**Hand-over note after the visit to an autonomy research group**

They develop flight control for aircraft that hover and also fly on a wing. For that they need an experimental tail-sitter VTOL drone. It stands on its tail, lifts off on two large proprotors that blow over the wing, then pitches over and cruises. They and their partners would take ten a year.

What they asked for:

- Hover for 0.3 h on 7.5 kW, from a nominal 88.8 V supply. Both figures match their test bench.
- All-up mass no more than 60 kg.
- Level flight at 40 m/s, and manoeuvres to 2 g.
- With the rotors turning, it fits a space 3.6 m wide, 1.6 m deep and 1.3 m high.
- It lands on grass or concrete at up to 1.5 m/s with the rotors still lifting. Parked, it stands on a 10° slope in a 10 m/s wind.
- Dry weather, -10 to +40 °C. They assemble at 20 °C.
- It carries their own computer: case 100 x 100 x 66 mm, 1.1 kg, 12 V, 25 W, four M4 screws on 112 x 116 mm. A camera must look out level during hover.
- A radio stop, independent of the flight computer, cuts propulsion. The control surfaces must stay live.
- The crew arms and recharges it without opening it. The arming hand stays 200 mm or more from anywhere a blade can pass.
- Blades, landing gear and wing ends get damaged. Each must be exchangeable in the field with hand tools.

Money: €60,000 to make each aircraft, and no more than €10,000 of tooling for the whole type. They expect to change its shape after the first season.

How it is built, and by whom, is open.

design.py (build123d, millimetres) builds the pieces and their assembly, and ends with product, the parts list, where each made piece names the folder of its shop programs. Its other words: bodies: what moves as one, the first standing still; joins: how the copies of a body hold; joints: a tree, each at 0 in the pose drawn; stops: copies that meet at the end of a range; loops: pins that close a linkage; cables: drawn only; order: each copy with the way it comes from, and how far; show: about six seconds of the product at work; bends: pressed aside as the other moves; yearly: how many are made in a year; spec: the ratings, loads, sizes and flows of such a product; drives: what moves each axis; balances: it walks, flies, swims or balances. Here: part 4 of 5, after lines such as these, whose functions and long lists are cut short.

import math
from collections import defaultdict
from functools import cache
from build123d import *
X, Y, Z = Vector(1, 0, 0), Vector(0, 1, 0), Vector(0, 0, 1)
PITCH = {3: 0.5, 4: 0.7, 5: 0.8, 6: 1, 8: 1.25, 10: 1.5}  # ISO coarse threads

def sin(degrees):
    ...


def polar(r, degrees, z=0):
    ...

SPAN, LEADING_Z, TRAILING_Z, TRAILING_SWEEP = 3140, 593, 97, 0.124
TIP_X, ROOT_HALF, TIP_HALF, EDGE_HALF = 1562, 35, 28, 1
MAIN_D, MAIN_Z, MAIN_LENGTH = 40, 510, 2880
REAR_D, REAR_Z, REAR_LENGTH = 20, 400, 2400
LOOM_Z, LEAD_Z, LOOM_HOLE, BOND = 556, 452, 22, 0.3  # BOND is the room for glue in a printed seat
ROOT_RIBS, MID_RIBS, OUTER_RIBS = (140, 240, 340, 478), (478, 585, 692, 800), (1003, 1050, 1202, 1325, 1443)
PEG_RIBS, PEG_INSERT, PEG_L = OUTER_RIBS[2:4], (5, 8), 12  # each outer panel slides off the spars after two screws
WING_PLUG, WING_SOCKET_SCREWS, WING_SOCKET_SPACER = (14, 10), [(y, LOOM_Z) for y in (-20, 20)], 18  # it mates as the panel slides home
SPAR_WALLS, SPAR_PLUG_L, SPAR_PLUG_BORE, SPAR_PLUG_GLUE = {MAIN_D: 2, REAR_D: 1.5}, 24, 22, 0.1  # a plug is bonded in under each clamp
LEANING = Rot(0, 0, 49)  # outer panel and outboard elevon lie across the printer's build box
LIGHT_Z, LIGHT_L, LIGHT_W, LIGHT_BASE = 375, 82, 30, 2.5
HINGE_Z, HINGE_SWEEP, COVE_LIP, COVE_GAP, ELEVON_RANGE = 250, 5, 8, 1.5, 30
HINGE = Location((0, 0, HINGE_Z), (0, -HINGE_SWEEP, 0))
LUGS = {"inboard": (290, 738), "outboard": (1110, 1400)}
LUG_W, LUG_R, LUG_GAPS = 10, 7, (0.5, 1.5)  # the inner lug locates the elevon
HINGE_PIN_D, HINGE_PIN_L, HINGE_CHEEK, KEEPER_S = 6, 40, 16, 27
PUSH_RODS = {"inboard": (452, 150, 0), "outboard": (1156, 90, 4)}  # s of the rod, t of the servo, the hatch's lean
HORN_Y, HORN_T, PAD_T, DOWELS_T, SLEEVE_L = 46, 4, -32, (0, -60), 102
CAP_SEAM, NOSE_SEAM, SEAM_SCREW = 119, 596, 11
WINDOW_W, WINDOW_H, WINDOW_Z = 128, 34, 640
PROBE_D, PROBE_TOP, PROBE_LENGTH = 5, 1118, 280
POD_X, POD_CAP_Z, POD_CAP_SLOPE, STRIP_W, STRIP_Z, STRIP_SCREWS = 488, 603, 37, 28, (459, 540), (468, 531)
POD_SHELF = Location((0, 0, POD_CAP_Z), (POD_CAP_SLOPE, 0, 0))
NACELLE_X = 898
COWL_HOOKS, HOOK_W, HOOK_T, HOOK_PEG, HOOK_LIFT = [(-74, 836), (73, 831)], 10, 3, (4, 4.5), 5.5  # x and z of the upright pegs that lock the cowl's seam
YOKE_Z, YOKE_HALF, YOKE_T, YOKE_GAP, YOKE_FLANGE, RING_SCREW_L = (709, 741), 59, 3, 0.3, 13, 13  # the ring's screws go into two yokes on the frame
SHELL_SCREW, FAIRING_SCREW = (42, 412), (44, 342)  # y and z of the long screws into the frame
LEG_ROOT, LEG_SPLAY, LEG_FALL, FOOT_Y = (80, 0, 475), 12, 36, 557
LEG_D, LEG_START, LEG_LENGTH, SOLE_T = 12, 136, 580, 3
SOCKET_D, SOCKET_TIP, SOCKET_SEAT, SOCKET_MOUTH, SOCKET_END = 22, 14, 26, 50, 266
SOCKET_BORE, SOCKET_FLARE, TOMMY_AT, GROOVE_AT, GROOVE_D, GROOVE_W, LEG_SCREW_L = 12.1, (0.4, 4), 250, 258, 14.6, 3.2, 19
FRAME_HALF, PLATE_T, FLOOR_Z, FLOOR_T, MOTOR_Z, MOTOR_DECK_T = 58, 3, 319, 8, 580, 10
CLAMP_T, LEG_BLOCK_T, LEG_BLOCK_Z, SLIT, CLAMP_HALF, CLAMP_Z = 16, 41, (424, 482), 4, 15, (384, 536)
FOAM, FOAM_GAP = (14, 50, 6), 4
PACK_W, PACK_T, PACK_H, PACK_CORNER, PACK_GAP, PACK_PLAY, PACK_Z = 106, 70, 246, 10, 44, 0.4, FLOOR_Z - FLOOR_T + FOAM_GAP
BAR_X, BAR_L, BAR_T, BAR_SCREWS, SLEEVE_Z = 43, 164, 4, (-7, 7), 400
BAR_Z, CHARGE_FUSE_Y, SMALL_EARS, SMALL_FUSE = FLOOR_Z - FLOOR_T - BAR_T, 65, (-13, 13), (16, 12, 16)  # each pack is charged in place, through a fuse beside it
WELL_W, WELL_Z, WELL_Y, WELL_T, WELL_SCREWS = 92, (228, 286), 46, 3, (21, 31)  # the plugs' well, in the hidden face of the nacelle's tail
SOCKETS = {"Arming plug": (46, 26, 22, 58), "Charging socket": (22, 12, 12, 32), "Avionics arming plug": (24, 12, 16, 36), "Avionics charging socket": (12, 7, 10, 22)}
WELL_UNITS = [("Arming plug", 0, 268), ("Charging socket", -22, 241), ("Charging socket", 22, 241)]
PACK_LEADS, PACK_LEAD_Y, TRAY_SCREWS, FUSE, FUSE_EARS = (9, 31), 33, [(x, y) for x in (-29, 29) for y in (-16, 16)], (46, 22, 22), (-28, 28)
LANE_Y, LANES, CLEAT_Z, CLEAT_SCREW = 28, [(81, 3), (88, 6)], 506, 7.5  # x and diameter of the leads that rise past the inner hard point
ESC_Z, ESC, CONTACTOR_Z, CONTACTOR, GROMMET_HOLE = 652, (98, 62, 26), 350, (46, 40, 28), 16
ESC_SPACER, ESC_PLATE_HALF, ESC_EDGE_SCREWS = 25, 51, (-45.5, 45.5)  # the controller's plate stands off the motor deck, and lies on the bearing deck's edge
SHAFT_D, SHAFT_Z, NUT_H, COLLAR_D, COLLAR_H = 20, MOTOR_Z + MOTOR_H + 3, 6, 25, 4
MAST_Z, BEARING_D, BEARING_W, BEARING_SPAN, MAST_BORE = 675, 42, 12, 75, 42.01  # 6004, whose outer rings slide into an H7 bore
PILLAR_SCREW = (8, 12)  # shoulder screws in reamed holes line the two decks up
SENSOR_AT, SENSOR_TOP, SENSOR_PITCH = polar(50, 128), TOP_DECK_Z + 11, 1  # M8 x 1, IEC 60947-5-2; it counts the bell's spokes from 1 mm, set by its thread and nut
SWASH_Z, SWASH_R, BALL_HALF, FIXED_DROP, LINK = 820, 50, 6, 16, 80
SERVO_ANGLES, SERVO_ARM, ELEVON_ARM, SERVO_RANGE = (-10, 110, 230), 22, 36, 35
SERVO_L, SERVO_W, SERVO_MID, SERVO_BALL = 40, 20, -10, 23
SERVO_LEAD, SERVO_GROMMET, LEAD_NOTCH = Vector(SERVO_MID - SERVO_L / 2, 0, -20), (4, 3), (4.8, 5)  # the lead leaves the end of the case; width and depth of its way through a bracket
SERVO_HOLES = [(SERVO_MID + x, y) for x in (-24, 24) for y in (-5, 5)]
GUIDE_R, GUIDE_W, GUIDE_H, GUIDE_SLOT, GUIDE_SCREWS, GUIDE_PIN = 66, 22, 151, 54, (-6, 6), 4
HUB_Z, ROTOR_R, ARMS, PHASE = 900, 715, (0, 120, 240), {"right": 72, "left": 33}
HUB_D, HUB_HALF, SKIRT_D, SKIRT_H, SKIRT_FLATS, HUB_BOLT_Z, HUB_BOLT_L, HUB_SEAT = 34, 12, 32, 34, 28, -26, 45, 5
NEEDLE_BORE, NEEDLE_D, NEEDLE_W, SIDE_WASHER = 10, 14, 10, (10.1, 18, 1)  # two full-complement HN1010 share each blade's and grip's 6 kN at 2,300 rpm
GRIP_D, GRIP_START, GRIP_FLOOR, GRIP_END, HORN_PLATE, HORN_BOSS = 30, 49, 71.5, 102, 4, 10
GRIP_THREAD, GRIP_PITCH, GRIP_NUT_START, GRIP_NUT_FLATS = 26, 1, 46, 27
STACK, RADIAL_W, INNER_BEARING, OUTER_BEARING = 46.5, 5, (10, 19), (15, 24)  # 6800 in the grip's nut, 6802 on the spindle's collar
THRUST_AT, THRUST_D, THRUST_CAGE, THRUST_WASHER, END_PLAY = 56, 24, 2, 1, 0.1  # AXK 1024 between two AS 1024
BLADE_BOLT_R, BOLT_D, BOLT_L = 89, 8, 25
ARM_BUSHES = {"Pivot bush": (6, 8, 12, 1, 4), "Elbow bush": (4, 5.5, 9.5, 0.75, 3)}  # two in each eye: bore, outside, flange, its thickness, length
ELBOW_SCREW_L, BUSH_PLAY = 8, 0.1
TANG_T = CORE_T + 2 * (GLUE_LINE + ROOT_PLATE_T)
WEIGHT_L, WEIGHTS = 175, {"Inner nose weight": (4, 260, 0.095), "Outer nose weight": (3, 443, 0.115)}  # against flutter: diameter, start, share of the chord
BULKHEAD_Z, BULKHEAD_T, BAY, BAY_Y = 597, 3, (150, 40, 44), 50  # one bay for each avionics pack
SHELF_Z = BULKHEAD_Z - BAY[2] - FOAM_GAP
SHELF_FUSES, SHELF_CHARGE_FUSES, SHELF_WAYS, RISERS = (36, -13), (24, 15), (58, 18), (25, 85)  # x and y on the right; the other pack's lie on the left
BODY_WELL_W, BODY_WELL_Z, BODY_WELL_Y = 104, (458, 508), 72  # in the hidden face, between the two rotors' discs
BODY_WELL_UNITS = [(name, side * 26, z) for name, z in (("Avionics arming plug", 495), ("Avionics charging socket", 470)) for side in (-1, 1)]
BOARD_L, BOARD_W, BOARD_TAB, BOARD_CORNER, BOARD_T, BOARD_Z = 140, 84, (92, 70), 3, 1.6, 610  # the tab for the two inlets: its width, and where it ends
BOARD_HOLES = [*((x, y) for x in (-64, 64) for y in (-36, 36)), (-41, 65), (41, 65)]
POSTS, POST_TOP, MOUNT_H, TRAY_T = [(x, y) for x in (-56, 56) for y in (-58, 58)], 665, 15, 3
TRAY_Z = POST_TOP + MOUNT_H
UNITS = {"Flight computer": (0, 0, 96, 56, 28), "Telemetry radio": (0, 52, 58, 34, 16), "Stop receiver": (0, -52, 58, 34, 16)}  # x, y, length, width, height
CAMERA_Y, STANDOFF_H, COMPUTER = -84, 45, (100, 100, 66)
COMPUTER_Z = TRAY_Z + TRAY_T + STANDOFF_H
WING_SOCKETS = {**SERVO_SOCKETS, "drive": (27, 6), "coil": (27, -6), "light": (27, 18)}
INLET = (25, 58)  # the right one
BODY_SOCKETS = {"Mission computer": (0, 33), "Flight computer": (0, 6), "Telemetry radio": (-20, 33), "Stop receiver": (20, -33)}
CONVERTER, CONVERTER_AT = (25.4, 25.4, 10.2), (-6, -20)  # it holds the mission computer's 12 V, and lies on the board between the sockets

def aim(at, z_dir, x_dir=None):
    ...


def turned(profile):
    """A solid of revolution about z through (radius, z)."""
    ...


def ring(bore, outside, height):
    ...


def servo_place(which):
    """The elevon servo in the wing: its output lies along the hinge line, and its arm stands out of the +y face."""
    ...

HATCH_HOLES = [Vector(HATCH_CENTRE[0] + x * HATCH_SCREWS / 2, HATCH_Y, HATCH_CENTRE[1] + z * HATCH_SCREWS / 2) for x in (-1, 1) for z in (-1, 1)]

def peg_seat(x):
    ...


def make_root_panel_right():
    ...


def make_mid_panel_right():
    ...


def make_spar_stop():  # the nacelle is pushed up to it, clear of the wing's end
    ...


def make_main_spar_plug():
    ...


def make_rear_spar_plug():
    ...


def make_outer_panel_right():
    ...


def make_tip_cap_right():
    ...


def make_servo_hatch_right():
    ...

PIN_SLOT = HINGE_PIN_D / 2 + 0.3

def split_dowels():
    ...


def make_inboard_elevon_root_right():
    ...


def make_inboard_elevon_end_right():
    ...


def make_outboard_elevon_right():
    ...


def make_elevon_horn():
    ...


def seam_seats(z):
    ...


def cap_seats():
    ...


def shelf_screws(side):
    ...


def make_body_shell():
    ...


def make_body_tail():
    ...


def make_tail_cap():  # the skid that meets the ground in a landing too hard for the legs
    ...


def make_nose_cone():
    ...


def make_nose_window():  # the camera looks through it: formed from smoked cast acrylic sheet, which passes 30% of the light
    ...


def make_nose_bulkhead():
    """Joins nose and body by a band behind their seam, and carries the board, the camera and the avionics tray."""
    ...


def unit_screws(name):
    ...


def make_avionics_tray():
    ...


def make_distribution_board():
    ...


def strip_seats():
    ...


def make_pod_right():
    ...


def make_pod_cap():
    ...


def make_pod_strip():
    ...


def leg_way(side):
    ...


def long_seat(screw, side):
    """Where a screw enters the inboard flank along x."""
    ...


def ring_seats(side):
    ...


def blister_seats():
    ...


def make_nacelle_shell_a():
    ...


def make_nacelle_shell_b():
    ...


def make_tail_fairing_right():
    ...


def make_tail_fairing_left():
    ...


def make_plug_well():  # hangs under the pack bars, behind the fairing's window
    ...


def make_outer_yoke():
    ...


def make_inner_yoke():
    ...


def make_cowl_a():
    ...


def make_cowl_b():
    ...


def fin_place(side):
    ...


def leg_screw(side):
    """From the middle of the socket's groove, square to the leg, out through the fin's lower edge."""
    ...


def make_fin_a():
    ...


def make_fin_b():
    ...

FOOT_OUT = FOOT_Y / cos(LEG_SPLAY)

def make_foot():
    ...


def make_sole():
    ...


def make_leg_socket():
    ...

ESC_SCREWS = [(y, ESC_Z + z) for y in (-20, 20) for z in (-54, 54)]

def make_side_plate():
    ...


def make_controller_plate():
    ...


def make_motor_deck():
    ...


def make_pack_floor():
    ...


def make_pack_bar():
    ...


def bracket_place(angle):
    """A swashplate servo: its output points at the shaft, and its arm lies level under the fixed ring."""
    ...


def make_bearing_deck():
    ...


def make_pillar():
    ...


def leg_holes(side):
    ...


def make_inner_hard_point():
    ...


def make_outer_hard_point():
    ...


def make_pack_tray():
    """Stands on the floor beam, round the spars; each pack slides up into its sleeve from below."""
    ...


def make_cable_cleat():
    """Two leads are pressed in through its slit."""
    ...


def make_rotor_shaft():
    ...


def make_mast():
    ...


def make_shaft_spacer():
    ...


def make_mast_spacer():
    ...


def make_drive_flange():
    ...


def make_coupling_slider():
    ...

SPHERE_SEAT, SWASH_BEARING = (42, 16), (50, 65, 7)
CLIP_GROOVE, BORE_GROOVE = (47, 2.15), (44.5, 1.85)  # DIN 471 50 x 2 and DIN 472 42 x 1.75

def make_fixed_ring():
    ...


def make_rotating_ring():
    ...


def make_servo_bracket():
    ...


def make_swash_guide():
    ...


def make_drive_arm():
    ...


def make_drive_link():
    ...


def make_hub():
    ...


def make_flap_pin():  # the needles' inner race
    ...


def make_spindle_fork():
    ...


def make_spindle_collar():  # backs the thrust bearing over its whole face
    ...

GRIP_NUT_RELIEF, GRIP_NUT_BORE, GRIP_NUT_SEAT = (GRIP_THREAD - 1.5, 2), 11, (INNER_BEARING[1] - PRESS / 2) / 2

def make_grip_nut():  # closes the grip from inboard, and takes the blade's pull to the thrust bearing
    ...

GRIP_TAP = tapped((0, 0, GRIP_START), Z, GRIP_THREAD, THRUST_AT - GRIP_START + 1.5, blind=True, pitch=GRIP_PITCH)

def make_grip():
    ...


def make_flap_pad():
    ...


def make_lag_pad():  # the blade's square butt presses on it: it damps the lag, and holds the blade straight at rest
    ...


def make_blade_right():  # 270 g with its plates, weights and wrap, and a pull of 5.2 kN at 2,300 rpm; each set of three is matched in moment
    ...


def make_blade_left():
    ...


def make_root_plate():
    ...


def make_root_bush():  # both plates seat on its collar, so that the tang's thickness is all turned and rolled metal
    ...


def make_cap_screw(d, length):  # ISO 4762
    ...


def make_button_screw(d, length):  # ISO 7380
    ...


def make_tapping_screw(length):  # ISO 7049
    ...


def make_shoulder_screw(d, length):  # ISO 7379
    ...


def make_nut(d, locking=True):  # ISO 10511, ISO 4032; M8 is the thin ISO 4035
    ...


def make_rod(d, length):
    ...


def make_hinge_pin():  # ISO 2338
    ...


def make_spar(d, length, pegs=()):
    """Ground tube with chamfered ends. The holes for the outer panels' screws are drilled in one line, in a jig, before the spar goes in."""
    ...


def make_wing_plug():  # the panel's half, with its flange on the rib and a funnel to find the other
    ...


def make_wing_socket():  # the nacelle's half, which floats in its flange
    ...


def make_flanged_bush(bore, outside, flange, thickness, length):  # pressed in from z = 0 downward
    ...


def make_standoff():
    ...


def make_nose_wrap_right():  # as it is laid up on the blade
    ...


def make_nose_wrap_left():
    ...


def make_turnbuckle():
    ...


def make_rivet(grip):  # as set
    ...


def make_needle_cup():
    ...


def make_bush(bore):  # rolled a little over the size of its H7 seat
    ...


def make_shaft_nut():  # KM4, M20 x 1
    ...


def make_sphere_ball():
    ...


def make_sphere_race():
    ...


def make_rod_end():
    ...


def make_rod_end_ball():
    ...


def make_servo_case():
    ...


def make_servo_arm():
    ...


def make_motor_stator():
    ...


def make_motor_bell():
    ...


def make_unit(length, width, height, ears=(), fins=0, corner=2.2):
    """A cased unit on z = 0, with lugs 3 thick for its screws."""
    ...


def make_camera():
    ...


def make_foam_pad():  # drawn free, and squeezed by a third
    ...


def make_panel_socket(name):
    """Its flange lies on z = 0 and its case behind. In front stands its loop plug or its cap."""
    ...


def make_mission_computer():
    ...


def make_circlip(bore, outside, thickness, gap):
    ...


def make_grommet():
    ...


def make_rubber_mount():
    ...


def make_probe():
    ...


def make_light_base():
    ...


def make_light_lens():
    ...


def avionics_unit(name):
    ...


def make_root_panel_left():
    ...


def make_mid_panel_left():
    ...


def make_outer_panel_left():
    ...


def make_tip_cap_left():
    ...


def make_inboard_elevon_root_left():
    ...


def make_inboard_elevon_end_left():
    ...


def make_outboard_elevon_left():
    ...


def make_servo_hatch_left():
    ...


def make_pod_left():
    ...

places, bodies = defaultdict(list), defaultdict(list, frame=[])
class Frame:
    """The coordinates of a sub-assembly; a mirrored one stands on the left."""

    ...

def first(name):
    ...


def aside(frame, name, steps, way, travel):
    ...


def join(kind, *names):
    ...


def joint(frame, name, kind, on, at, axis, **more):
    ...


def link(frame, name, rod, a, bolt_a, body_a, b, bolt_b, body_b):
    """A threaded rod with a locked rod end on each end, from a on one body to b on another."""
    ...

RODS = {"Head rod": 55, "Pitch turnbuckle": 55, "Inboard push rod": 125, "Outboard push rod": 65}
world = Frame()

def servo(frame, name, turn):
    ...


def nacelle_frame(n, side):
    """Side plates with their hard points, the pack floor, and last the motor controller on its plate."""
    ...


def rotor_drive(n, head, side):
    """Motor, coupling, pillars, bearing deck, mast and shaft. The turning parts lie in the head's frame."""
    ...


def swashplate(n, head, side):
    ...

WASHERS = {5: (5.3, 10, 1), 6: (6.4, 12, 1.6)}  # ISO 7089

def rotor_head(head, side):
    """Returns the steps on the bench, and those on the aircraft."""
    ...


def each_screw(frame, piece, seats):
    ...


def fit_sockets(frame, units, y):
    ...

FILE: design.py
def nacelle_covers(n, square, hand):
    """Shells and cowl, the legs, the packs and last the tail fairing; "square" is the nacelle's place without the left one's half turn. The packs stay in and are charged at the well;
    when one is worn out, the aircraft is set on blocks and the fairing, the well and two bars come off. A leg comes off by one screw."""
    halves = {side: n.put(piece) for side, piece in ((1, "Nacelle shell b"), (-1, "Nacelle shell a"))}
    steps = [n.step(halves[side], side * Y, 130) for side in halves]
    steps += each_screw(n, "Cover screw", blister_seats()) + [n.screws("Fairing screw, thread lock", [long_seat(SHELL_SCREW, side)[0] for side in halves], -X, 45)]
    steps += [n.step(n.put("Cowl b"), Y, 130), {"put": [n.put("Cowl a")], "path": [Z * HOOK_LIFT, n.way(-Y * 130)]}, *each_screw(n, "Cowl screw", ring_seats(-1) + ring_seats(1))]
    for side in halves:
        way, foot_place, (groove, down) = leg_way(side), fin_place(side) * Pos(FOOT_OUT, 0, 0), leg_screw(side)
        socket, fin_copy = n.put("Leg socket", aim(LEG_ROOT, way)), n.put("Fin a" if side < 0 else "Fin b")
        leg, foot, sole = n.put("Leg", aim(Vector(LEG_ROOT) + way * (LEG_START + LEG_LENGTH), way)), n.put("Foot", foot_place), n.put("Sole", foot_place)
        join("glue", leg, fin_copy, foot)
        join("glue", foot, sole)
        bonded = [first(leg), n.step(fin_copy, -way, 200), n.step(foot, way, 70), n.step(sole, -Z, 5)]
        steps += [n.step(socket, way, 100), *aside(n, f"{leg} bonded", bonded, way, 220), n.screws("Leg screw", [groove + down * (GROOVE_D / 2 + LEG_SCREW_L)], down, 55)]
    middles, under = [y * (PACK_GAP + PACK_T) / 2 for y in (-1, 1)], FLOOR_Z - FLOOR_T
    steps.append(n.step([n.put("Flight pack", Pos(0, y, PACK_Z)) for y in middles], -Z, PACK_H + 10))
    for turn in (0, 180):
        f = n * Rot(0, 0, turn) * Pos(-BAR_X, 0, under)
        bar, pads, fuse = f.put("Pack bar"), [f.put("Foam pad", Pos(0, y, 0)) for y in middles], f.put("Charging fuse holder", aim((0, CHARGE_FUSE_Y, -BAR_T), -Z, Y))
        join("glue", bar, *pads)
        fitted = [first(bar), f.step(pads, Z, 5), f.step(fuse, -Z, 10), f.screws("Unit screw, thread lock", [(0, CHARGE_FUSE_Y + ear, -BAR_T - 3) for ear in SMALL_EARS], -Z)]
        steps += [*aside(f, f"{bar} padded", fitted, -Z, 20), f.screws("Frame screw, thread lock", [(0, y, -BAR_T) for y in BAR_SCREWS], -Z)]
    steps += aside(square, f"{hand} well", [first(square.put("Plug well")), *fit_sockets(square, WELL_UNITS, WELL_Y)], -Z, 30)
    steps.append(square.screws("Unit screw, thread lock", [(x, y, BAR_Z - 3) for x in (-BAR_X, BAR_X) for y in WELL_SCREWS], -Z, 90))
    return steps + [n.step(n.put(f"Tail fairing {hand}"), -Z, 240), n.screws("Fairing screw, thread lock", [long_seat(FAIRING_SCREW, side)[0] for side in halves], -X, 50)]


def hang_elevon(w, side, which, panels):
    name, s = f"{side} {which} elevon", PUSH_RODS[which][0]
    h = w * HINGE
    pieces = {"Inboard elevon root": Location(), "Inboard elevon end": Location()} if which == "inboard" else {"Outboard elevon": LEANING.inverse()}
    parts = [w.put(f"{piece} {side}", place, name, Plane.YZ) for piece, place in pieces.items()]
    horn = h.put("Elevon horn", aim((s + BALL_HALF + HORN_T * w.mirrored, 0, 0), -X if w.mirrored else X, Y), name)
    join("glue", parts[0], horn)
    made = [first(parts[0]), h.step(horn, Y, 35)]
    if which == "inboard":
        dowels = [w.put("Elevon dowel", aim(at + X * 20, X), name) for at in split_dowels()]
        for dowel in dowels:
            join("glue", dowel, *parts)
        join("glue", *parts)
        made += [w.step(dowels, X, 25), w.step(parts[1], X, 25)]
    steps = []
    for lug, panel in zip(LUGS[which], panels):
        join("glue", panel, bush := h.put("Hinge bush", aim((lug - LUG_W / 2, 0, 0), X)))
        steps.append(h.step(bush, X, 12))
    joint(h, name, "hinge", "frame", (s, 0, 0), -X if w.mirrored else X, range=[-ELEVON_RANGE, ELEVON_RANGE])
    pins = [h.put("Hinge pin", aim((lug + HINGE_CHEEK, 0, 0), X) * Pos(0, 0, -HINGE_PIN_L), name) for lug in LUGS[which]]
    steps += [*aside(h, f"{name} made", made, -Z, 30), {"put": pins, "path": [h.way(-X * (2 * HINGE_CHEEK + 1)), h.way(Y * 30)]},
              h.screws("Cover screw", [(lug - KEEPER_S, -PIN_SLOT, 0) for lug in LUGS[which]], Y, 40, name)]
    f, arm = w * servo_place(which), f"{name} servo"
    unit = [first(f.put(f"Servo hatch {side}", about=Plane.YZ)), f.step(servo(f, arm, 40), -Y, 60), f.screws("Cover screw", [(x, y, 2.5) for x, y in SERVO_HOLES], Z, 12)]
    a, b = (HINGE.inverse() * servo_place(which) * Pos(0, ELEVON_ARM, SERVO_BALL)).position, Vector(s, HORN_Y, 0)
    return steps + [*aside(f, f"{arm} unit", unit, Y, 40), f.screws("Cover screw", HATCH_HOLES, Y), *aside(h, f"{name} link", link(h, f"{name} rod", f"{which.capitalize()} push rod", a, X, arm, b, X, name), Y, 20),
                    h.screws("Arm ball screw, thread lock", [a + X * BALL_HALF], X, body=arm), h.screws("Arm ball screw, thread lock", [b - X * BALL_HALF], -X, body=name)]


def half_aircraft(side, shell, spars):
    """Root and mid panels are bonded to the body and to each other, and slide on the waxed spars as they grow and shrink. Nacelle and outer panel come off again."""
    w = Frame(mirrored=side == "left")
    square = Frame(Pos(w.point(NACELLE_X, 0, 0)))
    n = square * Rot(0, 0, 180 * w.mirrored)
    head = w * Pos(NACELLE_X, 0, HUB_Z) * Rot(0, 0, PHASE[side])
    root, mid, tip = (w.put(f"{piece} {side}", about=Plane.YZ) for piece in ("Root panel", "Mid panel", "Tip cap"))
    outer = w.put(f"Outer panel {side}", LEANING.inverse(), about=Plane.YZ)
    stop = w.put("Spar stop", aim((NACELLE_X - FRAME_HALF - PLATE_T - CLAMP_T, 0, REAR_Z), -X))
    join("glue", spars[1], stop)
    join("glue", root, mid, shell)
    join("glue", outer, tip)
    p = w * Pos(POD_X, 0, 0)
    pod, antenna, cap = p.put(f"Pod {side}", about=Plane.YZ), p.put("Satellite antenna", POD_SHELF * Pos(0, 8, 0)), p.put("Pod cap", about=Plane.YZ)
    join("glue", pod, mid, antenna, cap)
    up = POD_SHELF.z_axis.direction
    steps = [w.step(root, X, 1360), w.step(mid, X, 980), w.step(pod, X, 380), w.step(stop, X, 400), w.step(antenna, up, 10), w.step(cap, up, 30),
             w.step(p.put("Pod strip" if side == "left" else "Dark pod strip", about=Plane.YZ), -Y, 15), *each_screw(p, "Cover screw", strip_seats()), *hang_elevon(w, side, "inboard", (root, mid))]

    drive, link_screws = rotor_drive(n, head, side)
    frame_steps, hard_points = nacelle_frame(n, side)
    before, after = rotor_head(head, side)
    steps += aside(w, f"{side} nacelle", drive + frame_steps + swashplate(n, head, side) + link_screws + before, X, 680)
    for f, clamp in hard_points:
        join("clamp", clamp, *spars)
        steps.append(f.screws("Clamp screw, thread lock", [(-CLAMP_HALF, z, PLATE_T + CLAMP_T / 2) for z in CLAMP_Z], -X, 35))

    light = w * aim((TIP_X + 1, 0, LIGHT_Z), X, Z)
    lamp = [light.put(f"Tip light base {side}"), light.put(f"Tip light lens {side}")]
    join("glue", tip, lamp[0])
    inserts, plug = [w.put("Panel insert", aim(peg_seat(x), Y)) for x in PEG_RIBS], w.put("Wing plug", aim((OUTER_RIBS[0], 0, LOOM_Z), X, Y))
    join("press", outer, *inserts)
    join("glue", outer, plug)
    steps += [*aside(w, f"{side} outer panel", [first(outer), w.step(inserts, Y, 12), w.step(plug, -X, 15)], X, 480), w.screws("Panel screw", [peg_seat(x) for x in PEG_RIBS], Y)]
    steps += [*hang_elevon(w, side, "outboard", (outer, outer)), w.step(tip, X, 20), w.step(lamp, X, 10)]
    return steps, after + nacelle_covers(n, square, side), (w, n, square)


def centre_body(shell):
    tail, bulkhead, nose, window, probe = (world.put(piece, Pos(0, 0, PROBE_TOP - PROBE_LENGTH if piece == "Air data probe" else 0)) for piece in ("Body tail", "Nose bulkhead", "Nose cone", "Nose window", "Air data probe"))
    join("glue", shell, tail)
    join("glue", nose, window, probe)
    pads = [world.put("Foam pad", Pos(0, side * BAY_Y, SHELF_Z) * Rot(0, 0, 90)) for side in (-1, 1)]
    join("glue", shell, *pads)
    steps = [world.step(tail, -Z, 30), world.step(world.put("Tail cap"), -Z, 30), *each_screw(world, "Cover screw", cap_seats()), *fit_sockets(world, BODY_WELL_UNITS, BODY_WELL_Y), world.step(pads, Z, 60)]
    for side in (-1, 1):
        for piece, (x, y), seats in zip(("Avionics fuse holder", "Avionics charging fuse holder"), (SHELF_FUSES, SHELF_CHARGE_FUSES), shelf_screws(side)):
            steps += [world.step(world.put(piece, Pos(side * x, y, SHELF_Z)), Z, 60), world.screws("Cover screw", [at + Z * 3 for at in seats], Z, 60)]
    steps.append(world.step([world.put("Avionics pack", Pos(0, side * BAY_Y, SHELF_Z + FOAM_GAP)) for side in (-1, 1)], Z, 60))
    board, converter = world.put("Distribution board", Pos(0, 0, BOARD_Z)), world.put("Computer converter", Pos(*CONVERTER_AT, BOARD_Z + BOARD_T))
    join("glue", board, converter)
    deck_steps = [first(bulkhead), *aside(world, "board", [first(board), world.step(converter, Z, 10)], Z, 70), world.screws("Cover screw", [(x, y, BOARD_Z + BOARD_T) for x, y in BOARD_HOLES], Z),
                  world.step(world.put("Camera", Pos(0, CAMERA_Y, WINDOW_Z - 15)), Z, 50), world.screws("Cover screw", [(x, CAMERA_Y, WINDOW_Z - 12) for x in (-19, 19)], Z),
                  world.step([world.put("Rubber mount", Pos(x, y, POST_TOP)) for x, y in POSTS], Z, 10), world.screws("Mount screw, thread lock", [(x, y, POST_TOP - 3) for x, y in POSTS], -Z, 80),
                  world.step(world.put("Avionics tray", Pos(0, 0, TRAY_Z)), Z, 10), world.screws("Standoff, thread lock", [(x, y, TRAY_Z + TRAY_T) for x, y in POSTS], Z)]
    for name, (x, y, *_) in UNITS.items():
        deck_steps += [world.step(world.put(name, Pos(x, y, TRAY_Z + TRAY_T)), Z, 30), world.screws("Unit screw, thread lock", [(*at, TRAY_Z + TRAY_T + 3) for at in unit_screws(name)], Z)]
    deck_steps += [world.step(world.put("Mission computer", Pos(0, 0, COMPUTER_Z)), Z, 20), world.screws("Mount screw, thread lock", [(x, y, COMPUTER_Z + 3) for x, y in POSTS], Z, 80)]
    steps += aside(world, "avionics", deck_steps, Z, 30) + each_screw(world, "Cover screw", seam_seats(NOSE_SEAM - SEAM_SCREW))
    steps += aside(world, "nose", [first(nose), world.step(window, -Y, 30), world.step(probe, Z, 45)], Z, 210)
    return steps + each_screw(world, "Cover screw", seam_seats(NOSE_SEAM + SEAM_SCREW))


def plugged(spar, piece, z, length):
    """Each plug is pushed to its depth with a rod, ahead of a bead of epoxy."""
    steps = [first(spar)]
    for x in (NACELLE_X + out * (FRAME_HALF + PLATE_T + CLAMP_T / 2) for out in (-1, 1)):
        for way in (X, -X):
            join("glue", spar, plug := world.put(piece, aim(way * x + Z * z, way)))
            steps.append(world.step(plug, way, length / 2 - x + SPAR_PLUG_L))
    return aside(world, f"{spar} plugged", steps, X, 1600)


def lay_out():
    """The cables are drawn through the ribs as each panel goes on; the order leaves them out"""
    shell = world.put("Body shell")
    spars = [world.put(piece, aim((0, 0, z), X, Y)) for piece, z in (("Main spar", MAIN_Z), ("Rear spar", REAR_Z))]
    join("glue", shell, *spars)
    spar_steps = plugged(spars[0], "Main spar plug", MAIN_Z, MAIN_LENGTH) + plugged(spars[1], "Rear spar plug", REAR_Z, REAR_LENGTH)
    halves = [half_aircraft(side, shell, spars) for side in ("right", "left")]
    body_steps = centre_body(shell)
    for _, _, frames in halves:
        wiring(*frames)
    body_wiring()
    return [first(shell), *spar_steps, *halves[0][0], *halves[1][0], *body_steps, *halves[0][1], *halves[1][1]]


def copies(piece, shape):
    return [place * shape for place in places[piece]]


# Cables. Each ends in a keyed plug on its unit or on the board; the plugs are left out
BLACK, RED, BLUE, GREY = "black rubber", "#c0281e rubber", "#2850a0 rubber", "grey rubber"
BOARD_TOP = BOARD_Z + BOARD_T


def into_wing(socket, x, over, y, z):
    """From a socket over the board's edge, down through the bulkhead at x, and into the wing's lane y, z."""
    sx, sy = WING_SOCKETS[socket]
    return [(sx, sy, BOARD_TOP), (sx, sy, BOARD_TOP + over), (x, sy, BOARD_TOP + over), (x, sy, BULKHEAD_Z + 4), (x, y, LOOM_Z + 26.5), (x, y, z)]


def servo_lead(place):
    """A corner beyond the end of a servo's case, and the grommet where its lead goes in."""
    return [(place * Pos(SERVO_LEAD - X * out)).position for out in (14, SERVO_GROMMET[1])]


def flight_power(n, square, hand):
    (plus, minus), y, (_, _, plug_z), (_, charge_x, charge_z) = PACK_LEADS, PACK_LEAD_Y, WELL_UNITS[0], WELL_UNITS[-1]
    _, width, depth, _ = SOCKETS["Arming plug"]
    near, far = (plus, minus)[::hand]  # the arming plug is the link between the two packs
    square.cable(6, RED, (-near, y, PACK_Z), (-near, y, PACK_Z - 12), (-19, y, PACK_Z - 26), (-19, y, plug_z + width / 2))
    square.cable(6, RED, (far, -y, PACK_Z), (far, -y, plug_z), (12, WELL_Y - depth, plug_z))
    fuse_z, lane, bottom = FLOOR_Z - FLOOR_T - FUSE[2], -LANES[1][0], ESC_Z - ESC[0] / 2
    n.cable(6, RED, (plus, -y, PACK_Z), (plus, -y, fuse_z + 5), (plus, -FUSE[1] / 2, fuse_z + 5))
    n.cable(6, RED, (-FUSE[0] / 2, 0, fuse_z + 7), (-75, 0, fuse_z + 7), (-75, 0, CONTACTOR_Z - CONTACTOR[1] / 2))
    for side, colour, start in ((-1, RED, [(-84, -19, CONTACTOR_Z + CONTACTOR[1] / 2), (-84, -19, REAR_Z - 22), (lane, -LANE_Y, REAR_Z)]), (1, BLACK, [(-minus, y, PACK_Z), (-minus, y, fuse_z - 4), (lane, LANE_Y, fuse_z - 4)])):
        n.cable(6, colour, *start, (lane, side * LANE_Y, 540), (-94, side * LANE_Y, 565), (-95.5, side * LANE_Y, bottom))
    for phase in (-8, 0, 8):
        n.cable(5, BLUE, (-94, phase, bottom), (-94, phase, MOTOR_Z + 7), (-47, phase, MOTOR_Z + 7))
    n.cable(3, GREY, SENSOR_AT + Z * SENSOR_TOP, SENSOR_AT + Z * (SENSOR_TOP + 11), (-101, 48, SENSOR_TOP + 6), (-101, ESC[1] / 2, SENSOR_TOP + 6))
    fuse_y, fuse_half, low = CHARGE_FUSE_Y, SMALL_FUSE[1] / 2, BAR_Z - SMALL_FUSE[2]
    for side, on in ((-1, [(-BAR_X - fuse_half, fuse_y - 3, low + 4), (-55, 50, low - 1), (-55, 14, charge_z)]), (1, [(BAR_X, -fuse_y, low), (BAR_X, -fuse_y, charge_z)])):  # each pack's twin charging lead
        square.cable(4.5, RED, (side * 14, -side * fuse_y, PACK_Z), (side * 14, -side * fuse_y, low + 8), (side * (BAR_X - fuse_half), -side * fuse_y, low + 8))
        square.cable(4.5, RED, *on, (side * charge_x, 14, charge_z), (side * charge_x, WELL_Y - SOCKETS["Charging socket"][2], charge_z))

def wiring(w, n, square):
    hand = -1 if w.mirrored else 1  # the left nacelle's y is the wing's -y
    flight_power(n, square, hand)
    for k, (angle, y, riser, way_round) in enumerate(zip(SERVO_ANGLES, (-3.2, 3.2, 0), ((-82, -62), (-74, 66), None), (range(235, 330, 18), (118,), ())), 1):
        corner, end = servo_lead(bracket_place(angle))
        x, out = riser or (corner.X, corner.Y)
        over_deck = [(x, out, corner.Z), *(polar(100, a, corner.Z) for a in way_round), corner] if riser else []
        world.cable(3, BLACK, *w.points(*into_wing(f"swash {k}", 93.5 + 3.5 * k, 26, y * hand, LOOM_Z + 7)), *n.points((x, y, LOOM_Z + 7), (x, out, LOOM_Z + 7), *over_deck, end))
    world.cable(3, GREY, *w.points(*into_wing("drive", 93.5, 34, 6 * hand, LOOM_Z + 1)), *n.points((-80, 6, LOOM_Z + 1), (-80, 57, LOOM_Z + 1), (-101, 49, 630), (-101, ESC[1] / 2, 630)))
    lane = -LANES[0][0]
    world.cable(3, RED, *w.points(*into_wing("coil", 86, 34, 3 * hand, LOOM_Z - 3)),
                *n.points((lane, 3, LOOM_Z - 3), (lane, LANE_Y, LOOM_Z - 3), (lane, LANE_Y, REAR_Z), (lane, 19, REAR_Z - 22), (lane, 19, CONTACTOR_Z + CONTACTOR[1] / 2)))
    inboard, outboard = [servo_lead(servo_place(which)) for which in PUSH_RODS]
    w.cable(3, BLACK, *into_wing("inboard", 88, 24, -28, LEAD_Z), (108, 0, LEAD_Z), (ROOT_RIBS[2], 4, LEAD_Z + 10), (inboard[0].X - 30, inboard[0].Y - 2, inboard[0].Z - 3), *inboard)
    x, socket, plug = outboard[0].X, NACELLE_X + FRAME_HALF + PLATE_T + WING_SOCKET_SPACER - 6, OUTER_RIBS[0] + 10
    w.cable(3, BLACK, *into_wing("outboard", 89.5, 26, -3 * hand, LOOM_Z - 2), (socket, -3 * hand, LOOM_Z - 2))
    w.cable(3, BLACK, (plug, -3 * hand, LOOM_Z - 2), (x, -3 * hand, LOOM_Z - 2), (x, -24, MAIN_Z + 16), (x, -24, outboard[0].Z), *outboard)
    w.cable(2.5, GREY, *into_wing("light", 82.5, 34, 0, LOOM_Z + 2), (socket, 0, LOOM_Z + 2))
    w.cable(2.5, GREY, (plug, 0, LOOM_Z + 2), (1468, 0, LOOM_Z + 2), (1468, 0, LIGHT_Z), (TIP_X + 1, 0, LIGHT_Z))
    top = TRAY_Z + TRAY_T + 20
    w.cable(2.5, BLACK, (48, -12, top), (107.5, -12, top - 22), (107.5, -12, BULKHEAD_Z), (107.5, -6 * hand, LOOM_Z + 24), (107.5, -6 * hand, LOOM_Z + 3), (POD_X, -6 * hand, LOOM_Z + 3), (POD_X, -7 * hand, LOOM_Z + 16), (POD_X, 0, LEADING_Z - 10), (POD_X, 0, POD_CAP_Z))


def avionics_power(side):
    """The right-hand fuses, plugs and inlet belong to the pack on the +y side, the left-hand ones to the other."""
    f, face, (fuse_x, fuse_y), (small_x, small_y), (way_x, way_y) = Frame(mirrored=side < 0), side * (BAY_Y - BAY[1] / 2), SHELF_FUSES, SHELF_CHARGE_FUSES, SHELF_WAYS
    (arming, x, plug_z), (charging, _, charge_z) = BODY_WELL_UNITS[1::2]
    plus, minus, back = INLET[0] - 3.6, INLET[0] + 3.6, BODY_WELL_Y - SOCKETS[arming][2]
    f.cable(4, RED, (fuse_x - 10, face, SHELF_Z + 38), (fuse_x - 10, fuse_y, SHELF_Z + 38), (fuse_x - 10, fuse_y, SHELF_Z + FUSE[2]))  # to the fuse
    f.cable(4, RED, (way_x - 6, fuse_y + FUSE[1] / 2, SHELF_Z + 14), (way_x - 6, way_y, SHELF_Z + 14), (way_x - 6, way_y, SHELF_Z - 9), (x + 6, 38, plug_z), (x + 6, back, plug_z))  # on to the arming plug
    f.cable(4, RED, (plus, back + 4, plug_z + SOCKETS[arming][1] / 2), (plus, back + 4, plug_z + 19), (plus, RISERS[1], SHELF_Z - 10), (plus, RISERS[1], 644), (plus, INLET[1], 644), (plus, INLET[1], BOARD_TOP))  # and up to the board
    start = [(minus, BAY_Y + BAY[1] / 2, SHELF_Z + 35), (minus, RISERS[1], SHELF_Z + 35), (minus, RISERS[1], 655)] if side > 0 else [(minus, -BAY_Y - 5, BULKHEAD_Z), (minus, -BAY_Y - 5, 655)]
    f.cable(4, BLACK, *start, (minus, INLET[1], 655), (minus, INLET[1], BOARD_TOP))
    top = SHELF_Z + SMALL_FUSE[2]  # the twin charging lead, through its fuse
    f.cable(3, RED, (small_x - 5, face, top + 14), (small_x - 5, small_y, top + 14), (small_x - 5, small_y, top))
    f.cable(3, RED, (small_x + 5, small_y, top), (small_x + 5, small_y, top + 13), (way_x + 6, way_y, top + 13), (way_x + 6, way_y, SHELF_Z - 9), (way_x, 40, charge_z), (x, 44, charge_z), (x, BODY_WELL_Y - SOCKETS[charging][2], charge_z))


def body_wiring():
    base, side, z = TRAY_Z + TRAY_T, COMPUTER[1] / 2, COMPUTER_Z + 17
    for hand in (1, -1):
        avionics_power(hand)
    x, y = BODY_SOCKETS["Mission computer"]
    world.cable(3.5, RED, (x, y, BOARD_TOP), (x, y, 660), (x, 80, 660), (x, 80, z), (x, side, z))
    for name, (_, y, *_) in UNITS.items():
        sx, sy = BODY_SOCKETS[name]
        world.cable(6 if name == "Flight computer" else 4, GREY, (sx, sy, BOARD_TOP), (sx, sy, 635), (0.7 * sx, y, 665), (0.7 * sx, y, base))
    world.cable(3, GREY, (-20, 15, base + 28), (-20, 15, base + 40), (-20, 50, base + 40), (-20, 50, base + 16))
    world.cable(4, GREY, (38, 0, base + 28), (38, 0, COMPUTER_Z))
    world.cable(3.5, BLACK, (-8, CAMERA_Y + 4, WINDOW_Z + 13), (-8, CAMERA_Y + 4, z), (-8, -side, z))
    world.cable(4, "clear", (0, 0, PROBE_TOP - PROBE_LENGTH), (0, 0, 814), (-45, -12, 808), (6, -52, 804), (50, -6, 804), (16, 60, 804), (10, 72, 760), (10, 72, base + 22), (10, 28, base + 22))  # the probe's twin hose, with slack to lift the nose


def flight(spin, collective=0, cyclic=0, pitch=0, roll=0, coning=0):
    """All that the flight computer sets, as servo angles; and how far the blades cone up."""
    move = {}
    for side, hand in (("right", 1), ("left", -1)):
        move[f"{side} rotor"] = spin
        for k, angle in enumerate(SERVO_ANGLES, 1):
            move[f"{side} swash servo {k}"] = round(-collective + hand * cyclic * sin(angle), 1)
            move[f"{side} flap {k}"] = coning
        for which in PUSH_RODS:
            move[f"{side} {which} elevon servo"] = hand * pitch + roll
    return move


def made(folder, material, finish, **more):
    return {"folder": folder, "material": material, "finish": finish, **more}


def bought(name, material, finish, grams, **more):
    return {"bought": name, "material": material, "finish": finish, "grams": grams, **more}


def thread(d, start, end, male=False, pitch=None):
    return {"male": male, "d": d, "pitch": pitch or PITCH[d], "from": list(start), "to": list(end)}


order = lay_out()

if __name__ == "__main__":
    assembly = Compound(children=[
        *copies("Root panel right", make_root_panel_right()),  # Root panel right
        *copies("Root panel left", make_root_panel_left()),  # Root panel left
        *copies("Mid panel right", make_mid_panel_right()),  # Mid panel right
        *copies("Mid panel left", make_mid_panel_left()),  # Mid panel left
        *copies("Outer panel right", make_outer_panel_right()),  # Outer panel right
        *copies("Outer panel left", make_outer_panel_left()),  # Outer panel left
        *copies("Tip cap right", make_tip_cap_right()),  # Tip cap right
        *copies("Tip cap left", make_tip_cap_left()),  # Tip cap left
        *copies("Inboard elevon root right", make_inboard_elevon_root_right()),  # Inboard elevon root right
        *copies("Inboard elevon root left", make_inboard_elevon_root_left()),  # Inboard elevon root left
        *copies("Inboard elevon end right", make_inboard_elevon_end_right()),  # Inboard elevon end right
        *copies("Inboard elevon end left", make_inboard_elevon_end_left()),  # Inboard elevon end left
        *copies("Outboard elevon right", make_outboard_elevon_right()),  # Outboard elevon right
        *copies("Outboard elevon left", make_outboard_elevon_left()),  # Outboard elevon left
        *copies("Servo hatch right", make_servo_hatch_right()),  # Servo hatch right
        *copies("Servo hatch left", make_servo_hatch_left()),  # Servo hatch left
        *copies("Pod right", make_pod_right()),  # Pod right
        *copies("Pod left", make_pod_left()),  # Pod left
        *copies("Body shell", make_body_shell()),  # Body shell
        *copies("Body tail", make_body_tail()),  # Body tail
        *copies("Tail cap", make_tail_cap()),  # Tail cap
        *copies("Nose cone", make_nose_cone()),  # Nose cone
        *copies("Pod strip", make_pod_strip()),  # Pod strip
        *copies("Nacelle shell a", make_nacelle_shell_a()),  # Nacelle shell a
        *copies("Nacelle shell b", make_nacelle_shell_b()),  # Nacelle shell b
        *copies("Tail fairing right", make_tail_fairing_right()),  # Tail fairing right
        *copies("Tail fairing left", make_tail_fairing_left()),  # Tail fairing left
        *copies("Plug well", make_plug_well()),  # Plug well
        *copies("Outer yoke", make_outer_yoke()),  # Outer yoke
        *copies("Inner yoke", make_inner_yoke()),  # Inner yoke
        *copies("Cowl a", make_cowl_a()),  # Cowl a
        *copies("Cowl b", make_cowl_b()),  # Cowl b
        *copies("Fin a", make_fin_a()),  # Fin a
        *copies("Fin b", make_fin_b()),  # Fin b
        *copies("Dark pod strip", make_pod_strip()),  # Dark pod strip
        *copies("Pod cap", make_pod_cap()),  # Pod cap
        *copies("Nose window", make_nose_window()),  # Nose window
        *copies("Nose bulkhead", make_nose_bulkhead()),  # Nose bulkhead
        *copies("Pack tray", make_pack_tray()),  # Pack tray
        *copies("Cable cleat", make_cable_cleat()),  # Cable cleat
        *copies("Spar stop", make_spar_stop()),  # Spar stop
        *copies("Foot", make_foot()),  # Foot
        *copies("Sole", make_sole()),  # Sole
        *copies("Flap pad", make_flap_pad()),  # Flap pad
        *copies("Lag pad", make_lag_pad()),  # Lag pad
        *copies("Blade right", make_blade_right()),  # Blade right
        *copies("Blade left", make_blade_left()),  # Blade left
        *copies("Nose wrap right", make_nose_wrap_right()),  # Nose wrap right
        *copies("Nose wrap left", make_nose_wrap_left()),  # Nose wrap left
        *copies("Root plate", make_root_plate()),  # Root plate
        *copies("Root bush", make_root_bush()),  # Root bush
        *copies("Side plate", make_side_plate()),  # Side plate
        *copies("Controller plate", make_controller_plate()),  # Controller plate
        *copies("Pack bar", make_pack_bar()),  # Pack bar
        *copies("Elevon horn", make_elevon_horn()),  # Elevon horn
        *copies("Leg socket", make_leg_socket()),  # Leg socket
        *copies("Main spar plug", make_main_spar_plug()),  # Main spar plug
        *copies("Rear spar plug", make_rear_spar_plug()),  # Rear spar plug
        *copies("Mast", make_mast()),  # Mast
        *copies("Drive flange", make_drive_flange()),  # Drive flange
        *copies("Coupling slider", make_coupling_slider()),  # Coupling slider
        *copies("Pillar", make_pillar()),  # Pillar
        *copies("Outer hard point", make_outer_hard_point()),  # Outer hard point
        *copies("Inner hard point", make_inner_hard_point()),  # Inner hard point
        *copies("Motor deck", make_motor_deck()),  # Motor deck
        *copies("Pack floor", make_pack_floor()),  # Pack floor
        *copies("Bearing deck", make_bearing_deck()),  # Bearing deck
        *copies("Servo bracket", make_servo_bracket()),  # Servo bracket
        *copies("Swash guide", make_swash_guide()),  # Swash guide
        *copies("Shaft spacer", make_shaft_spacer()),  # Shaft spacer
        *copies("Mast spacer", make_mast_spacer()),  # Mast spacer
        *copies("Avionics tray", make_avionics_tray()),  # Avionics tray
        *copies("Fixed ring", make_fixed_ring()),  # Fixed ring
        *copies("Rotating ring", make_rotating_ring()),  # Rotating ring
        *copies("Drive arm", make_drive_arm()),  # Drive arm
        *copies("Drive link", make_drive_link()),  # Drive link
        *copies("Hub", make_hub()),  # Hub
        *copies("Grip", make_grip()),  # Grip
        *copies("Grip nut, thread lock", make_grip_nut()),  # Grip nut, thread lock
        *copies("Rotor shaft", make_rotor_shaft()),  # Rotor shaft
        *copies("Spindle fork", make_spindle_fork()),  # Spindle fork
        *copies("Spindle collar", make_spindle_collar()),  # Spindle collar
        *copies("Flap pin", make_flap_pin()),  # Flap pin
        *copies("Distribution board", make_distribution_board()),  # Distribution board
        *copies("Main spar", make_spar(MAIN_D, MAIN_LENGTH, PEG_RIBS)),  # Main spar
        *copies("Rear spar", make_spar(REAR_D, REAR_LENGTH)),  # Rear spar
        *copies("Leg", make_rod(LEG_D, LEG_LENGTH)),  # Leg
        *copies("Hinge pin", make_hinge_pin()),  # Hinge pin
        *copies("Push rod sleeve", ring(3.1, 5, SLEEVE_L)),  # Push rod sleeve
        *copies("Elevon dowel", make_rod(4, 40)),  # Elevon dowel
        *copies("Hinge bush", make_bush(HINGE_PIN_D)),  # Hinge bush
        *copies("Pivot bush", make_flanged_bush(*ARM_BUSHES["Pivot bush"])),  # Pivot bush
        *copies("Elbow bush", make_flanged_bush(*ARM_BUSHES["Elbow bush"])),  # Elbow bush
        *copies("Flap bearing cup", make_needle_cup()),  # Flap bearing cup
        *copies("Flap bearing needles", ring(NEEDLE_BORE, NEEDLE_D - 1.04, NEEDLE_W - 1.6)),  # Flap bearing needles
        *copies("Flap washer", ring(*SIDE_WASHER)),  # Flap washer
        *copies("Root rivet", make_rivet(TANG_T)),  # Root rivet
        *copies("Inner nose weight", make_rod(WEIGHTS["Inner nose weight"][0], WEIGHT_L)),  # Inner nose weight
        *copies("Outer nose weight", make_rod(WEIGHTS["Outer nose weight"][0], WEIGHT_L)),  # Outer nose weight
        *copies("Motor stator", make_motor_stator()),  # Motor stator
        *copies("Motor bell", make_motor_bell()),  # Motor bell
        *copies("Servo", make_servo_case()),  # Servo
        *copies("Servo arm", make_servo_arm()),  # Servo arm
        *copies("Rod end", make_rod_end()),  # Rod end
        *copies("Rod end ball", make_rod_end_ball()),  # Rod end ball
        *copies("Left-hand rod end", make_rod_end()),  # Left-hand rod end
        *copies("Left-hand rod end ball", make_rod_end_ball()),  # Left-hand rod end ball
        *copies("Pitch turnbuckle", make_turnbuckle()),  # Pitch turnbuckle
        *copies("Head rod", make_rod(3, RODS["Head rod"])),  # Head rod
        *copies("Inboard push rod", make_rod(3, RODS["Inboard push rod"])),  # Inboard push rod
        *copies("Outboard push rod", make_rod(3, RODS["Outboard push rod"])),  # Outboard push rod
        *copies("Link stud", make_rod(3, 16)),  # Link stud
        *copies("Rod lock nut", make_nut(3, locking=False)),  # Rod lock nut
        *copies("Left-hand lock nut", make_nut(3, locking=False)),  # Left-hand lock nut
        *copies("Shaft bearing outer ring", ring(27.1, BEARING_D, BEARING_W)),  # Shaft bearing outer ring
        *copies("Shaft bearing inner ring", ring(SHAFT_D, 27, BEARING_W)),  # Shaft bearing inner ring
        *copies("Inner grip bearing outer ring", ring(13, INNER_BEARING[1], RADIAL_W)),  # Inner grip bearing outer ring
        *copies("Inner grip bearing inner ring", ring(INNER_BEARING[0], 12.9, RADIAL_W)),  # Inner grip bearing inner ring
        *copies("Outer grip bearing outer ring", ring(18, OUTER_BEARING[1], RADIAL_W)),  # Outer grip bearing outer ring
        *copies("Outer grip bearing inner ring", ring(OUTER_BEARING[0], 17.9, RADIAL_W)),  # Outer grip bearing inner ring
        *copies("Thrust bearing housing washer", ring(INNER_BEARING[0] + 0.1, THRUST_D, THRUST_WASHER + THRUST_CAGE)),  # Thrust bearing housing washer
        *copies("Thrust bearing shaft washer", ring(INNER_BEARING[0] + 0.04, THRUST_D, THRUST_WASHER)),  # Thrust bearing shaft washer
        *copies("Washer M5", ring(*WASHERS[5])),  # Washer M5
        *copies("Washer M6", ring(*WASHERS[6])),  # Washer M6
        *copies("Keeper washer", ring(4.3, 9, 0.8)),  # Keeper washer
        *copies("Swash bearing outer ring", ring(55.1, *SWASH_BEARING[1:])),  # Swash bearing outer ring
        *copies("Swash bearing inner ring", ring(SWASH_BEARING[0], 55, SWASH_BEARING[2])),  # Swash bearing inner ring
        *copies("Swash sphere race", make_sphere_race()),  # Swash sphere race
        *copies("Swash sphere ball", make_sphere_ball()),  # Swash sphere ball
        *copies("Sphere circlip", make_circlip(36.6, BORE_GROOVE[0], 1.75, 7)),  # Sphere circlip
        *copies("Swash circlip", make_circlip(CLIP_GROOVE[0], 54.6, 2, 3)),  # Swash circlip
        *copies("Shaft nut, thread lock", make_shaft_nut()),  # Shaft nut, thread lock
        *copies("Blade bolt", make_shoulder_screw(BOLT_D, BOLT_L)),  # Blade bolt
        *copies("Hub bolt", make_shoulder_screw(6, HUB_BOLT_L)),  # Hub bolt
        *copies("Guide pin, thread lock", make_shoulder_screw(GUIDE_PIN, 35)),  # Guide pin, thread lock
        *copies("Elbow screw, thread lock", make_shoulder_screw(4, ELBOW_SCREW_L)),  # Elbow screw, thread lock
        *copies("Lock nut M6", make_nut(6)),  # Lock nut M6
        *copies("Horn nut", make_nut(3)),  # Horn nut
        *copies("Lock nut M5", make_nut(5)),  # Lock nut M5
        *copies("Deck screw, thread lock", make_cap_screw(6, 18)),  # Deck screw, thread lock
        *copies("Pillar screw, thread lock", make_shoulder_screw(*PILLAR_SCREW)),  # Pillar screw, thread lock
        *copies("Flange screw, thread lock", make_cap_screw(5, 16)),  # Flange screw, thread lock
        *copies("Frame screw, thread lock", make_cap_screw(4, 12)),  # Frame screw, thread lock
        *copies("Controller screw, thread lock", make_cap_screw(4, 40)),  # Controller screw, thread lock
        *copies("Controller spacer", ring(4.3, 8, ESC_SPACER)),  # Controller spacer
        *copies("Socket screw, thread lock", make_cap_screw(3, 25)),  # Socket screw, thread lock
        *copies("Socket spacer", ring(3.2, 6, WING_SOCKET_SPACER)),  # Socket spacer
        *copies("Standoff, thread lock", make_standoff()),  # Standoff, thread lock
        *copies("Foot screw, thread lock", make_cap_screw(4, 16)),  # Foot screw, thread lock
        *copies("Clamp screw, thread lock", make_cap_screw(5, 30)),  # Clamp screw, thread lock
        *copies("Servo screw, thread lock", make_cap_screw(3, 10)),  # Servo screw, thread lock
        *copies("Horn screw", make_cap_screw(3, 30)),  # Horn screw
        *copies("Fairing screw, thread lock", make_cap_screw(3, 40)),  # Fairing screw, thread lock
        *copies("Cleat screw, thread lock", make_cap_screw(3, 10)),  # Cleat screw, thread lock
        *copies("Hard point screw, thread lock", make_button_screw(5, 16)),  # Hard point screw, thread lock
        *copies("Unit screw, thread lock", make_button_screw(3, 6)),  # Unit screw, thread lock
        *copies("Arm ball screw, thread lock", make_button_screw(3, 16)),  # Arm ball screw, thread lock
        *copies("Ring ball screw, thread lock", make_button_screw(3, 18)),  # Ring ball screw, thread lock
        *copies("Keeper screw, thread lock", make_button_screw(4, 8)),  # Keeper screw, thread lock
        *copies("Spindle bolt, thread lock", make_cap_screw(6, 12)),  # Spindle bolt, thread lock
        *copies("Panel screw", make_button_screw(4, PEG_L)),  # Panel screw
        *copies("Panel insert", turned([(2, 0), (PEG_INSERT[0] / 2, 0), (PEG_INSERT[0] / 2, -PEG_INSERT[1]), (2, -PEG_INSERT[1])])),  # Panel insert
        *copies("Mount screw, thread lock", make_button_screw(4, 8)),  # Mount screw, thread lock
        *copies("Cover screw", make_tapping_screw(9.5)),  # Cover screw
        *copies("Cowl screw", make_tapping_screw(RING_SCREW_L)),  # Cowl screw
        *copies("Yoke screw", make_tapping_screw(19)),  # Yoke screw
        *copies("Tray screw", make_tapping_screw(19)),  # Tray screw
        *copies("Leg screw", make_tapping_screw(LEG_SCREW_L)),  # Leg screw
        *copies("Flight pack", make_unit(PACK_W, PACK_T, PACK_H, corner=PACK_CORNER)),  # Flight pack
        *copies("Avionics pack", make_unit(*BAY)),  # Avionics pack
        *copies("Mission computer", make_mission_computer()),  # Mission computer
        *copies("Foam pad", make_foam_pad()),  # Foam pad
        *copies("Motor controller", make_unit(*ESC, [(z - ESC_Z, y) for y, z in ESC_SCREWS], fins=8)),  # Motor controller
        *copies("Contactor", make_unit(*CONTACTOR, [(y, 0) for y in FUSE_EARS])),  # Contactor
        *copies("Fuse holder", make_unit(*FUSE, [(x, 0) for x in FUSE_EARS])),  # Fuse holder
        *copies("Avionics fuse holder", make_unit(*FUSE, [(x, 0) for x in FUSE_EARS])),  # Avionics fuse holder
        *copies("Charging fuse holder", make_unit(*SMALL_FUSE, [(x, 0) for x in SMALL_EARS])),  # Charging fuse holder
        *copies("Avionics charging fuse holder", make_unit(*SMALL_FUSE, [(x, 0) for x in SMALL_EARS])),  # Avionics charging fuse holder
        *copies("Charging socket", make_panel_socket("Charging socket")),  # Charging socket
        *copies("Avionics charging socket", make_panel_socket("Avionics charging socket")),  # Avionics charging socket
        *copies("Arming plug", make_panel_socket("Arming plug")),  # Arming plug
        *copies("Avionics arming plug", make_panel_socket("Avionics arming plug")),  # Avionics arming plug
        *copies("Wing plug", make_wing_plug()),  # Wing plug
        *copies("Wing socket", make_wing_socket()),  # Wing socket
        *copies("Speed sensor", make_rod(8, 42)),  # Speed sensor
        *copies("Sensor nut", make_nut(8, locking=False)),  # Sensor nut
        *copies("Grommet", make_grommet()),  # Grommet
        *copies("Flight computer", avionics_unit("Flight computer")),  # Flight computer
        *copies("Telemetry radio", avionics_unit("Telemetry radio")),  # Telemetry radio
        *copies("Stop receiver", avionics_unit("Stop receiver")),  # Stop receiver
        *copies("Camera", make_camera()),  # Camera
        *copies("Computer converter", make_unit(*CONVERTER)),  # Computer converter
        *copies("Rubber mount", make_rubber_mount()),  # Rubber mount
        *copies("Air data probe", make_probe()),  # Air data probe
        *copies("Satellite antenna", turned([(0, 0), (22, 0), (22, 8), (18, 13), (0, 13)])),  # Satellite antenna
        *copies("Tip light base right", make_light_base()),  # Tip light base right
        *copies("Tip light lens right", make_light_lens()),  # Tip light lens right
        *copies("Tip light base left", make_light_base()),  # Tip light base left
        *copies("Tip light lens left", make_light_lens()),  # Tip light lens left
    ])

product = {
    "name": "Rotor blown wing tail-sitter VTOL drone",
    "yearly": 10,
    "pieces": {
        "Root panel right": made("root_panel_right", "PA12", "white paint"),
        "Root panel left": made("root_panel_left", "PA12", "white paint"),
        "Mid panel right": made("mid_panel_right", "PA12", "white paint"),
        "Mid panel left": made("mid_panel_left", "PA12", "white paint"),
        "Outer panel right": made("outer_panel_right", "PA12", "white paint"),
        "Outer panel left": made("outer_panel_left", "PA12", "white paint"),
        "Tip cap right": made("tip_cap_right", "PA12", "white paint"),
        "Tip cap left": made("tip_cap_left", "PA12", "white paint"),
        "Inboard elevon root right": made("inboard_elevon_root_right", "PA12", "white paint"),
        "Inboard elevon root left": made("inboard_elevon_root_left", "PA12", "white paint"),
        "Inboard elevon end right": made("inboard_elevon_end_right", "PA12", "white paint"),
        "Inboard elevon end left": made("inboard_elevon_end_left", "PA12", "white paint"),
        "Outboard elevon right": made("outboard_elevon_right", "PA12", "white paint"),
        "Outboard elevon left": made("outboard_elevon_left", "PA12", "white paint"),
        "Servo hatch right": made("servo_hatch_right", "PA12", "white paint"),
        "Servo hatch left": made("servo_hatch_left", "PA12", "white paint"),
        "Pod right": made("pod_right", "PA12", "white paint"),
        "Pod left": made("pod_left", "PA12", "white paint"),
        "Body shell": made("body_shell", "PA12", "white paint"),
        "Body tail": made("body_tail", "PA12", "white paint"),
        "Tail cap": made("tail_cap", "PA12", "white paint"),
        "Nose cone": made("nose_cone", "PA12", "white paint"),
        "Pod strip": made("pod_strip", "PA12", "white paint"),
        "Nacelle shell a": made("nacelle_shell_a", "PA12", "white paint"),
        "Nacelle shell b": made("nacelle_shell_b", "PA12", "white paint"),
        "Tail fairing right": made("tail_fairing_right", "PA12", "white paint"),
        "Tail fairing left": made("tail_fairing_left", "PA12", "white paint"),
        "Plug well": made("plug_well", "PA12", "white paint"),
        "Outer yoke": made("outer_yoke", "PA12", "grey plastic"),
        "Inner yoke": made("inner_yoke", "PA12", "grey plastic"),
        "Cowl a": made("cowl_a", "PA12", "white paint"),
        "Cowl b": made("cowl_b", "PA12", "white paint"),
        "Fin a": made("fin_a", "PA12", "white paint"),
        "Fin b": made("fin_b", "PA12", "white paint"),
        "Dark pod strip": made("pod_strip", "PA12", "#3c3d3f paint"),
        "Pod cap": made("pod_cap", "PA12", "#a9abad paint"),
        "Nose window": made("nose_window", "acrylic", "#202124 plastic"),
        "Nose bulkhead": made("nose_bulkhead", "PA12", "grey plastic"),
        "Pack tray": made("pack_tray", "PA12", "grey plastic"),
        "Cable cleat": made("cable_cleat", "PA12", "grey plastic"),
        "Spar stop": made("spar_stop", "PA12", "grey plastic"),
        "Foot": made("foot", "PA12", "#3c3d3f paint"),
        "Sole": made("sole", "rubber EPDM", "black rubber"),
        "Flap pad": made("flap_pad", "rubber CR", "black rubber"),
        "Lag pad": made("lag_pad", "rubber CR", "black rubber"),
        "Blade right": made("blade_right", "maple", "#2c2d2f paint"),
        "Blade left": made("blade_left", "maple", "#2c2d2f paint"),
        "Nose wrap right": bought("carbon cloth tape 200 g/m2, 75 wide, 0.25 thick, trimmed and laid up in epoxy", "carbon fibre cloth", "#2c2d2f paint", 9),
        "Nose wrap left": bought("carbon cloth tape 200 g/m2, 75 wide, 0.25 thick, trimmed and laid up in epoxy", "carbon fibre cloth", "#2c2d2f paint", 9),
        "Root plate": made("root_plate", "aluminium 7075-T6", "black anodised"),
        "Root bush": made("root_bush", "phosphor bronze", "bronze"),
        "Side plate": made("side_plate", "aluminium 7075-T6", "anodised aluminium"),
        "Controller plate": made("controller_plate", "aluminium 7075-T6", "anodised aluminium"),
        "Pack bar": made("pack_bar", "aluminium 7075-T6", "anodised aluminium"),
        "Elevon horn": made("elevon_horn", "aluminium 7075-T6", "anodised aluminium"),
        "Leg socket": made("leg_socket", "aluminium 7075-T6", "anodised aluminium", threads=[thread(10, (0, 0, SOCKET_TIP), (0, 0, SOCKET_SEAT - 3), male=True)]),
        "Main spar plug": made("main_spar_plug", "aluminium 7075-T6", "anodised aluminium"),
        "Rear spar plug": made("rear_spar_plug", "aluminium 7075-T6", "anodised aluminium"),
        "Mast": made("mast", "aluminium 7075-T6", "anodised aluminium"),
        "Drive flange": made("drive_flange", "aluminium 7075-T6", "anodised aluminium"),
        "Coupling slider": made("coupling_slider", "phosphor bronze", "bronze"),
        "Pillar": made("pillar", "aluminium 7075-T6", "anodised aluminium"),
        "Outer hard point": made("outer_hard_point", "aluminium 7075-T6", "anodised aluminium", threads=[thread(10, h["at"], h["at"] + h["along"] * h["tap_depth"]) for h in (leg_holes(-1)[1], leg_holes(1)[1])]),
        "Inner hard point": made("inner_hard_point", "aluminium 7075-T6", "anodised aluminium"),
        "Motor deck": made("motor_deck", "aluminium 6061-T6", "anodised aluminium"),
        "Pack floor": made("pack_floor", "aluminium 6061-T6", "anodised aluminium"),
        "Bearing deck": made("bearing_deck", "aluminium 6061-T6", "anodised aluminium"),
        "Servo bracket": made("servo_bracket", "aluminium 6061-T6", "anodised aluminium"),
        "Swash guide": made("swash_guide", "aluminium 6061-T6", "anodised aluminium"),
        "Shaft spacer": made("shaft_spacer", "aluminium 6061-T6", "anodised aluminium"),
        "Mast spacer": made("mast_spacer", "aluminium 6061-T6", "anodised aluminium"),
        "Avionics tray": made("avionics_tray", "aluminium 6061-T6", "anodised aluminium"),
        "Fixed ring": made("fixed_ring", "aluminium 7075-T6", "black anodised"),
        "Rotating ring": made("rotating_ring", "aluminium 7075-T6", "black anodised"),
        "Drive arm": made("drive_arm", "aluminium 7075-T6", "black anodised"),
        "Drive link": made("drive_link", "aluminium 7075-T6", "black anodised"),
        "Hub": made("hub", "aluminium 7075-T6", "black anodised"),
        "Grip": made("grip", "aluminium 7075-T6", "black anodised", threads=[thread(GRIP_THREAD, GRIP_TAP["at"], GRIP_TAP["at"] + Z * GRIP_TAP["tap_depth"], pitch=GRIP_PITCH)]),
        "Grip nut, thread lock": made("grip_nut", "aluminium 7075-T6", "black anodised", threads=[thread(GRIP_THREAD, (0, 0, THRUST_AT), (0, 0, GRIP_START + GRIP_NUT_RELIEF[1]), male=True, pitch=GRIP_PITCH)]),
        "Rotor shaft": made("rotor_shaft", "alloy steel 42CrMo4", "blackened steel"),
        "Spindle fork": made("spindle_fork", "alloy steel 42CrMo4", "blackened steel"),
        "Spindle collar": made("spindle_collar", "alloy steel 42CrMo4", "blackened steel"),
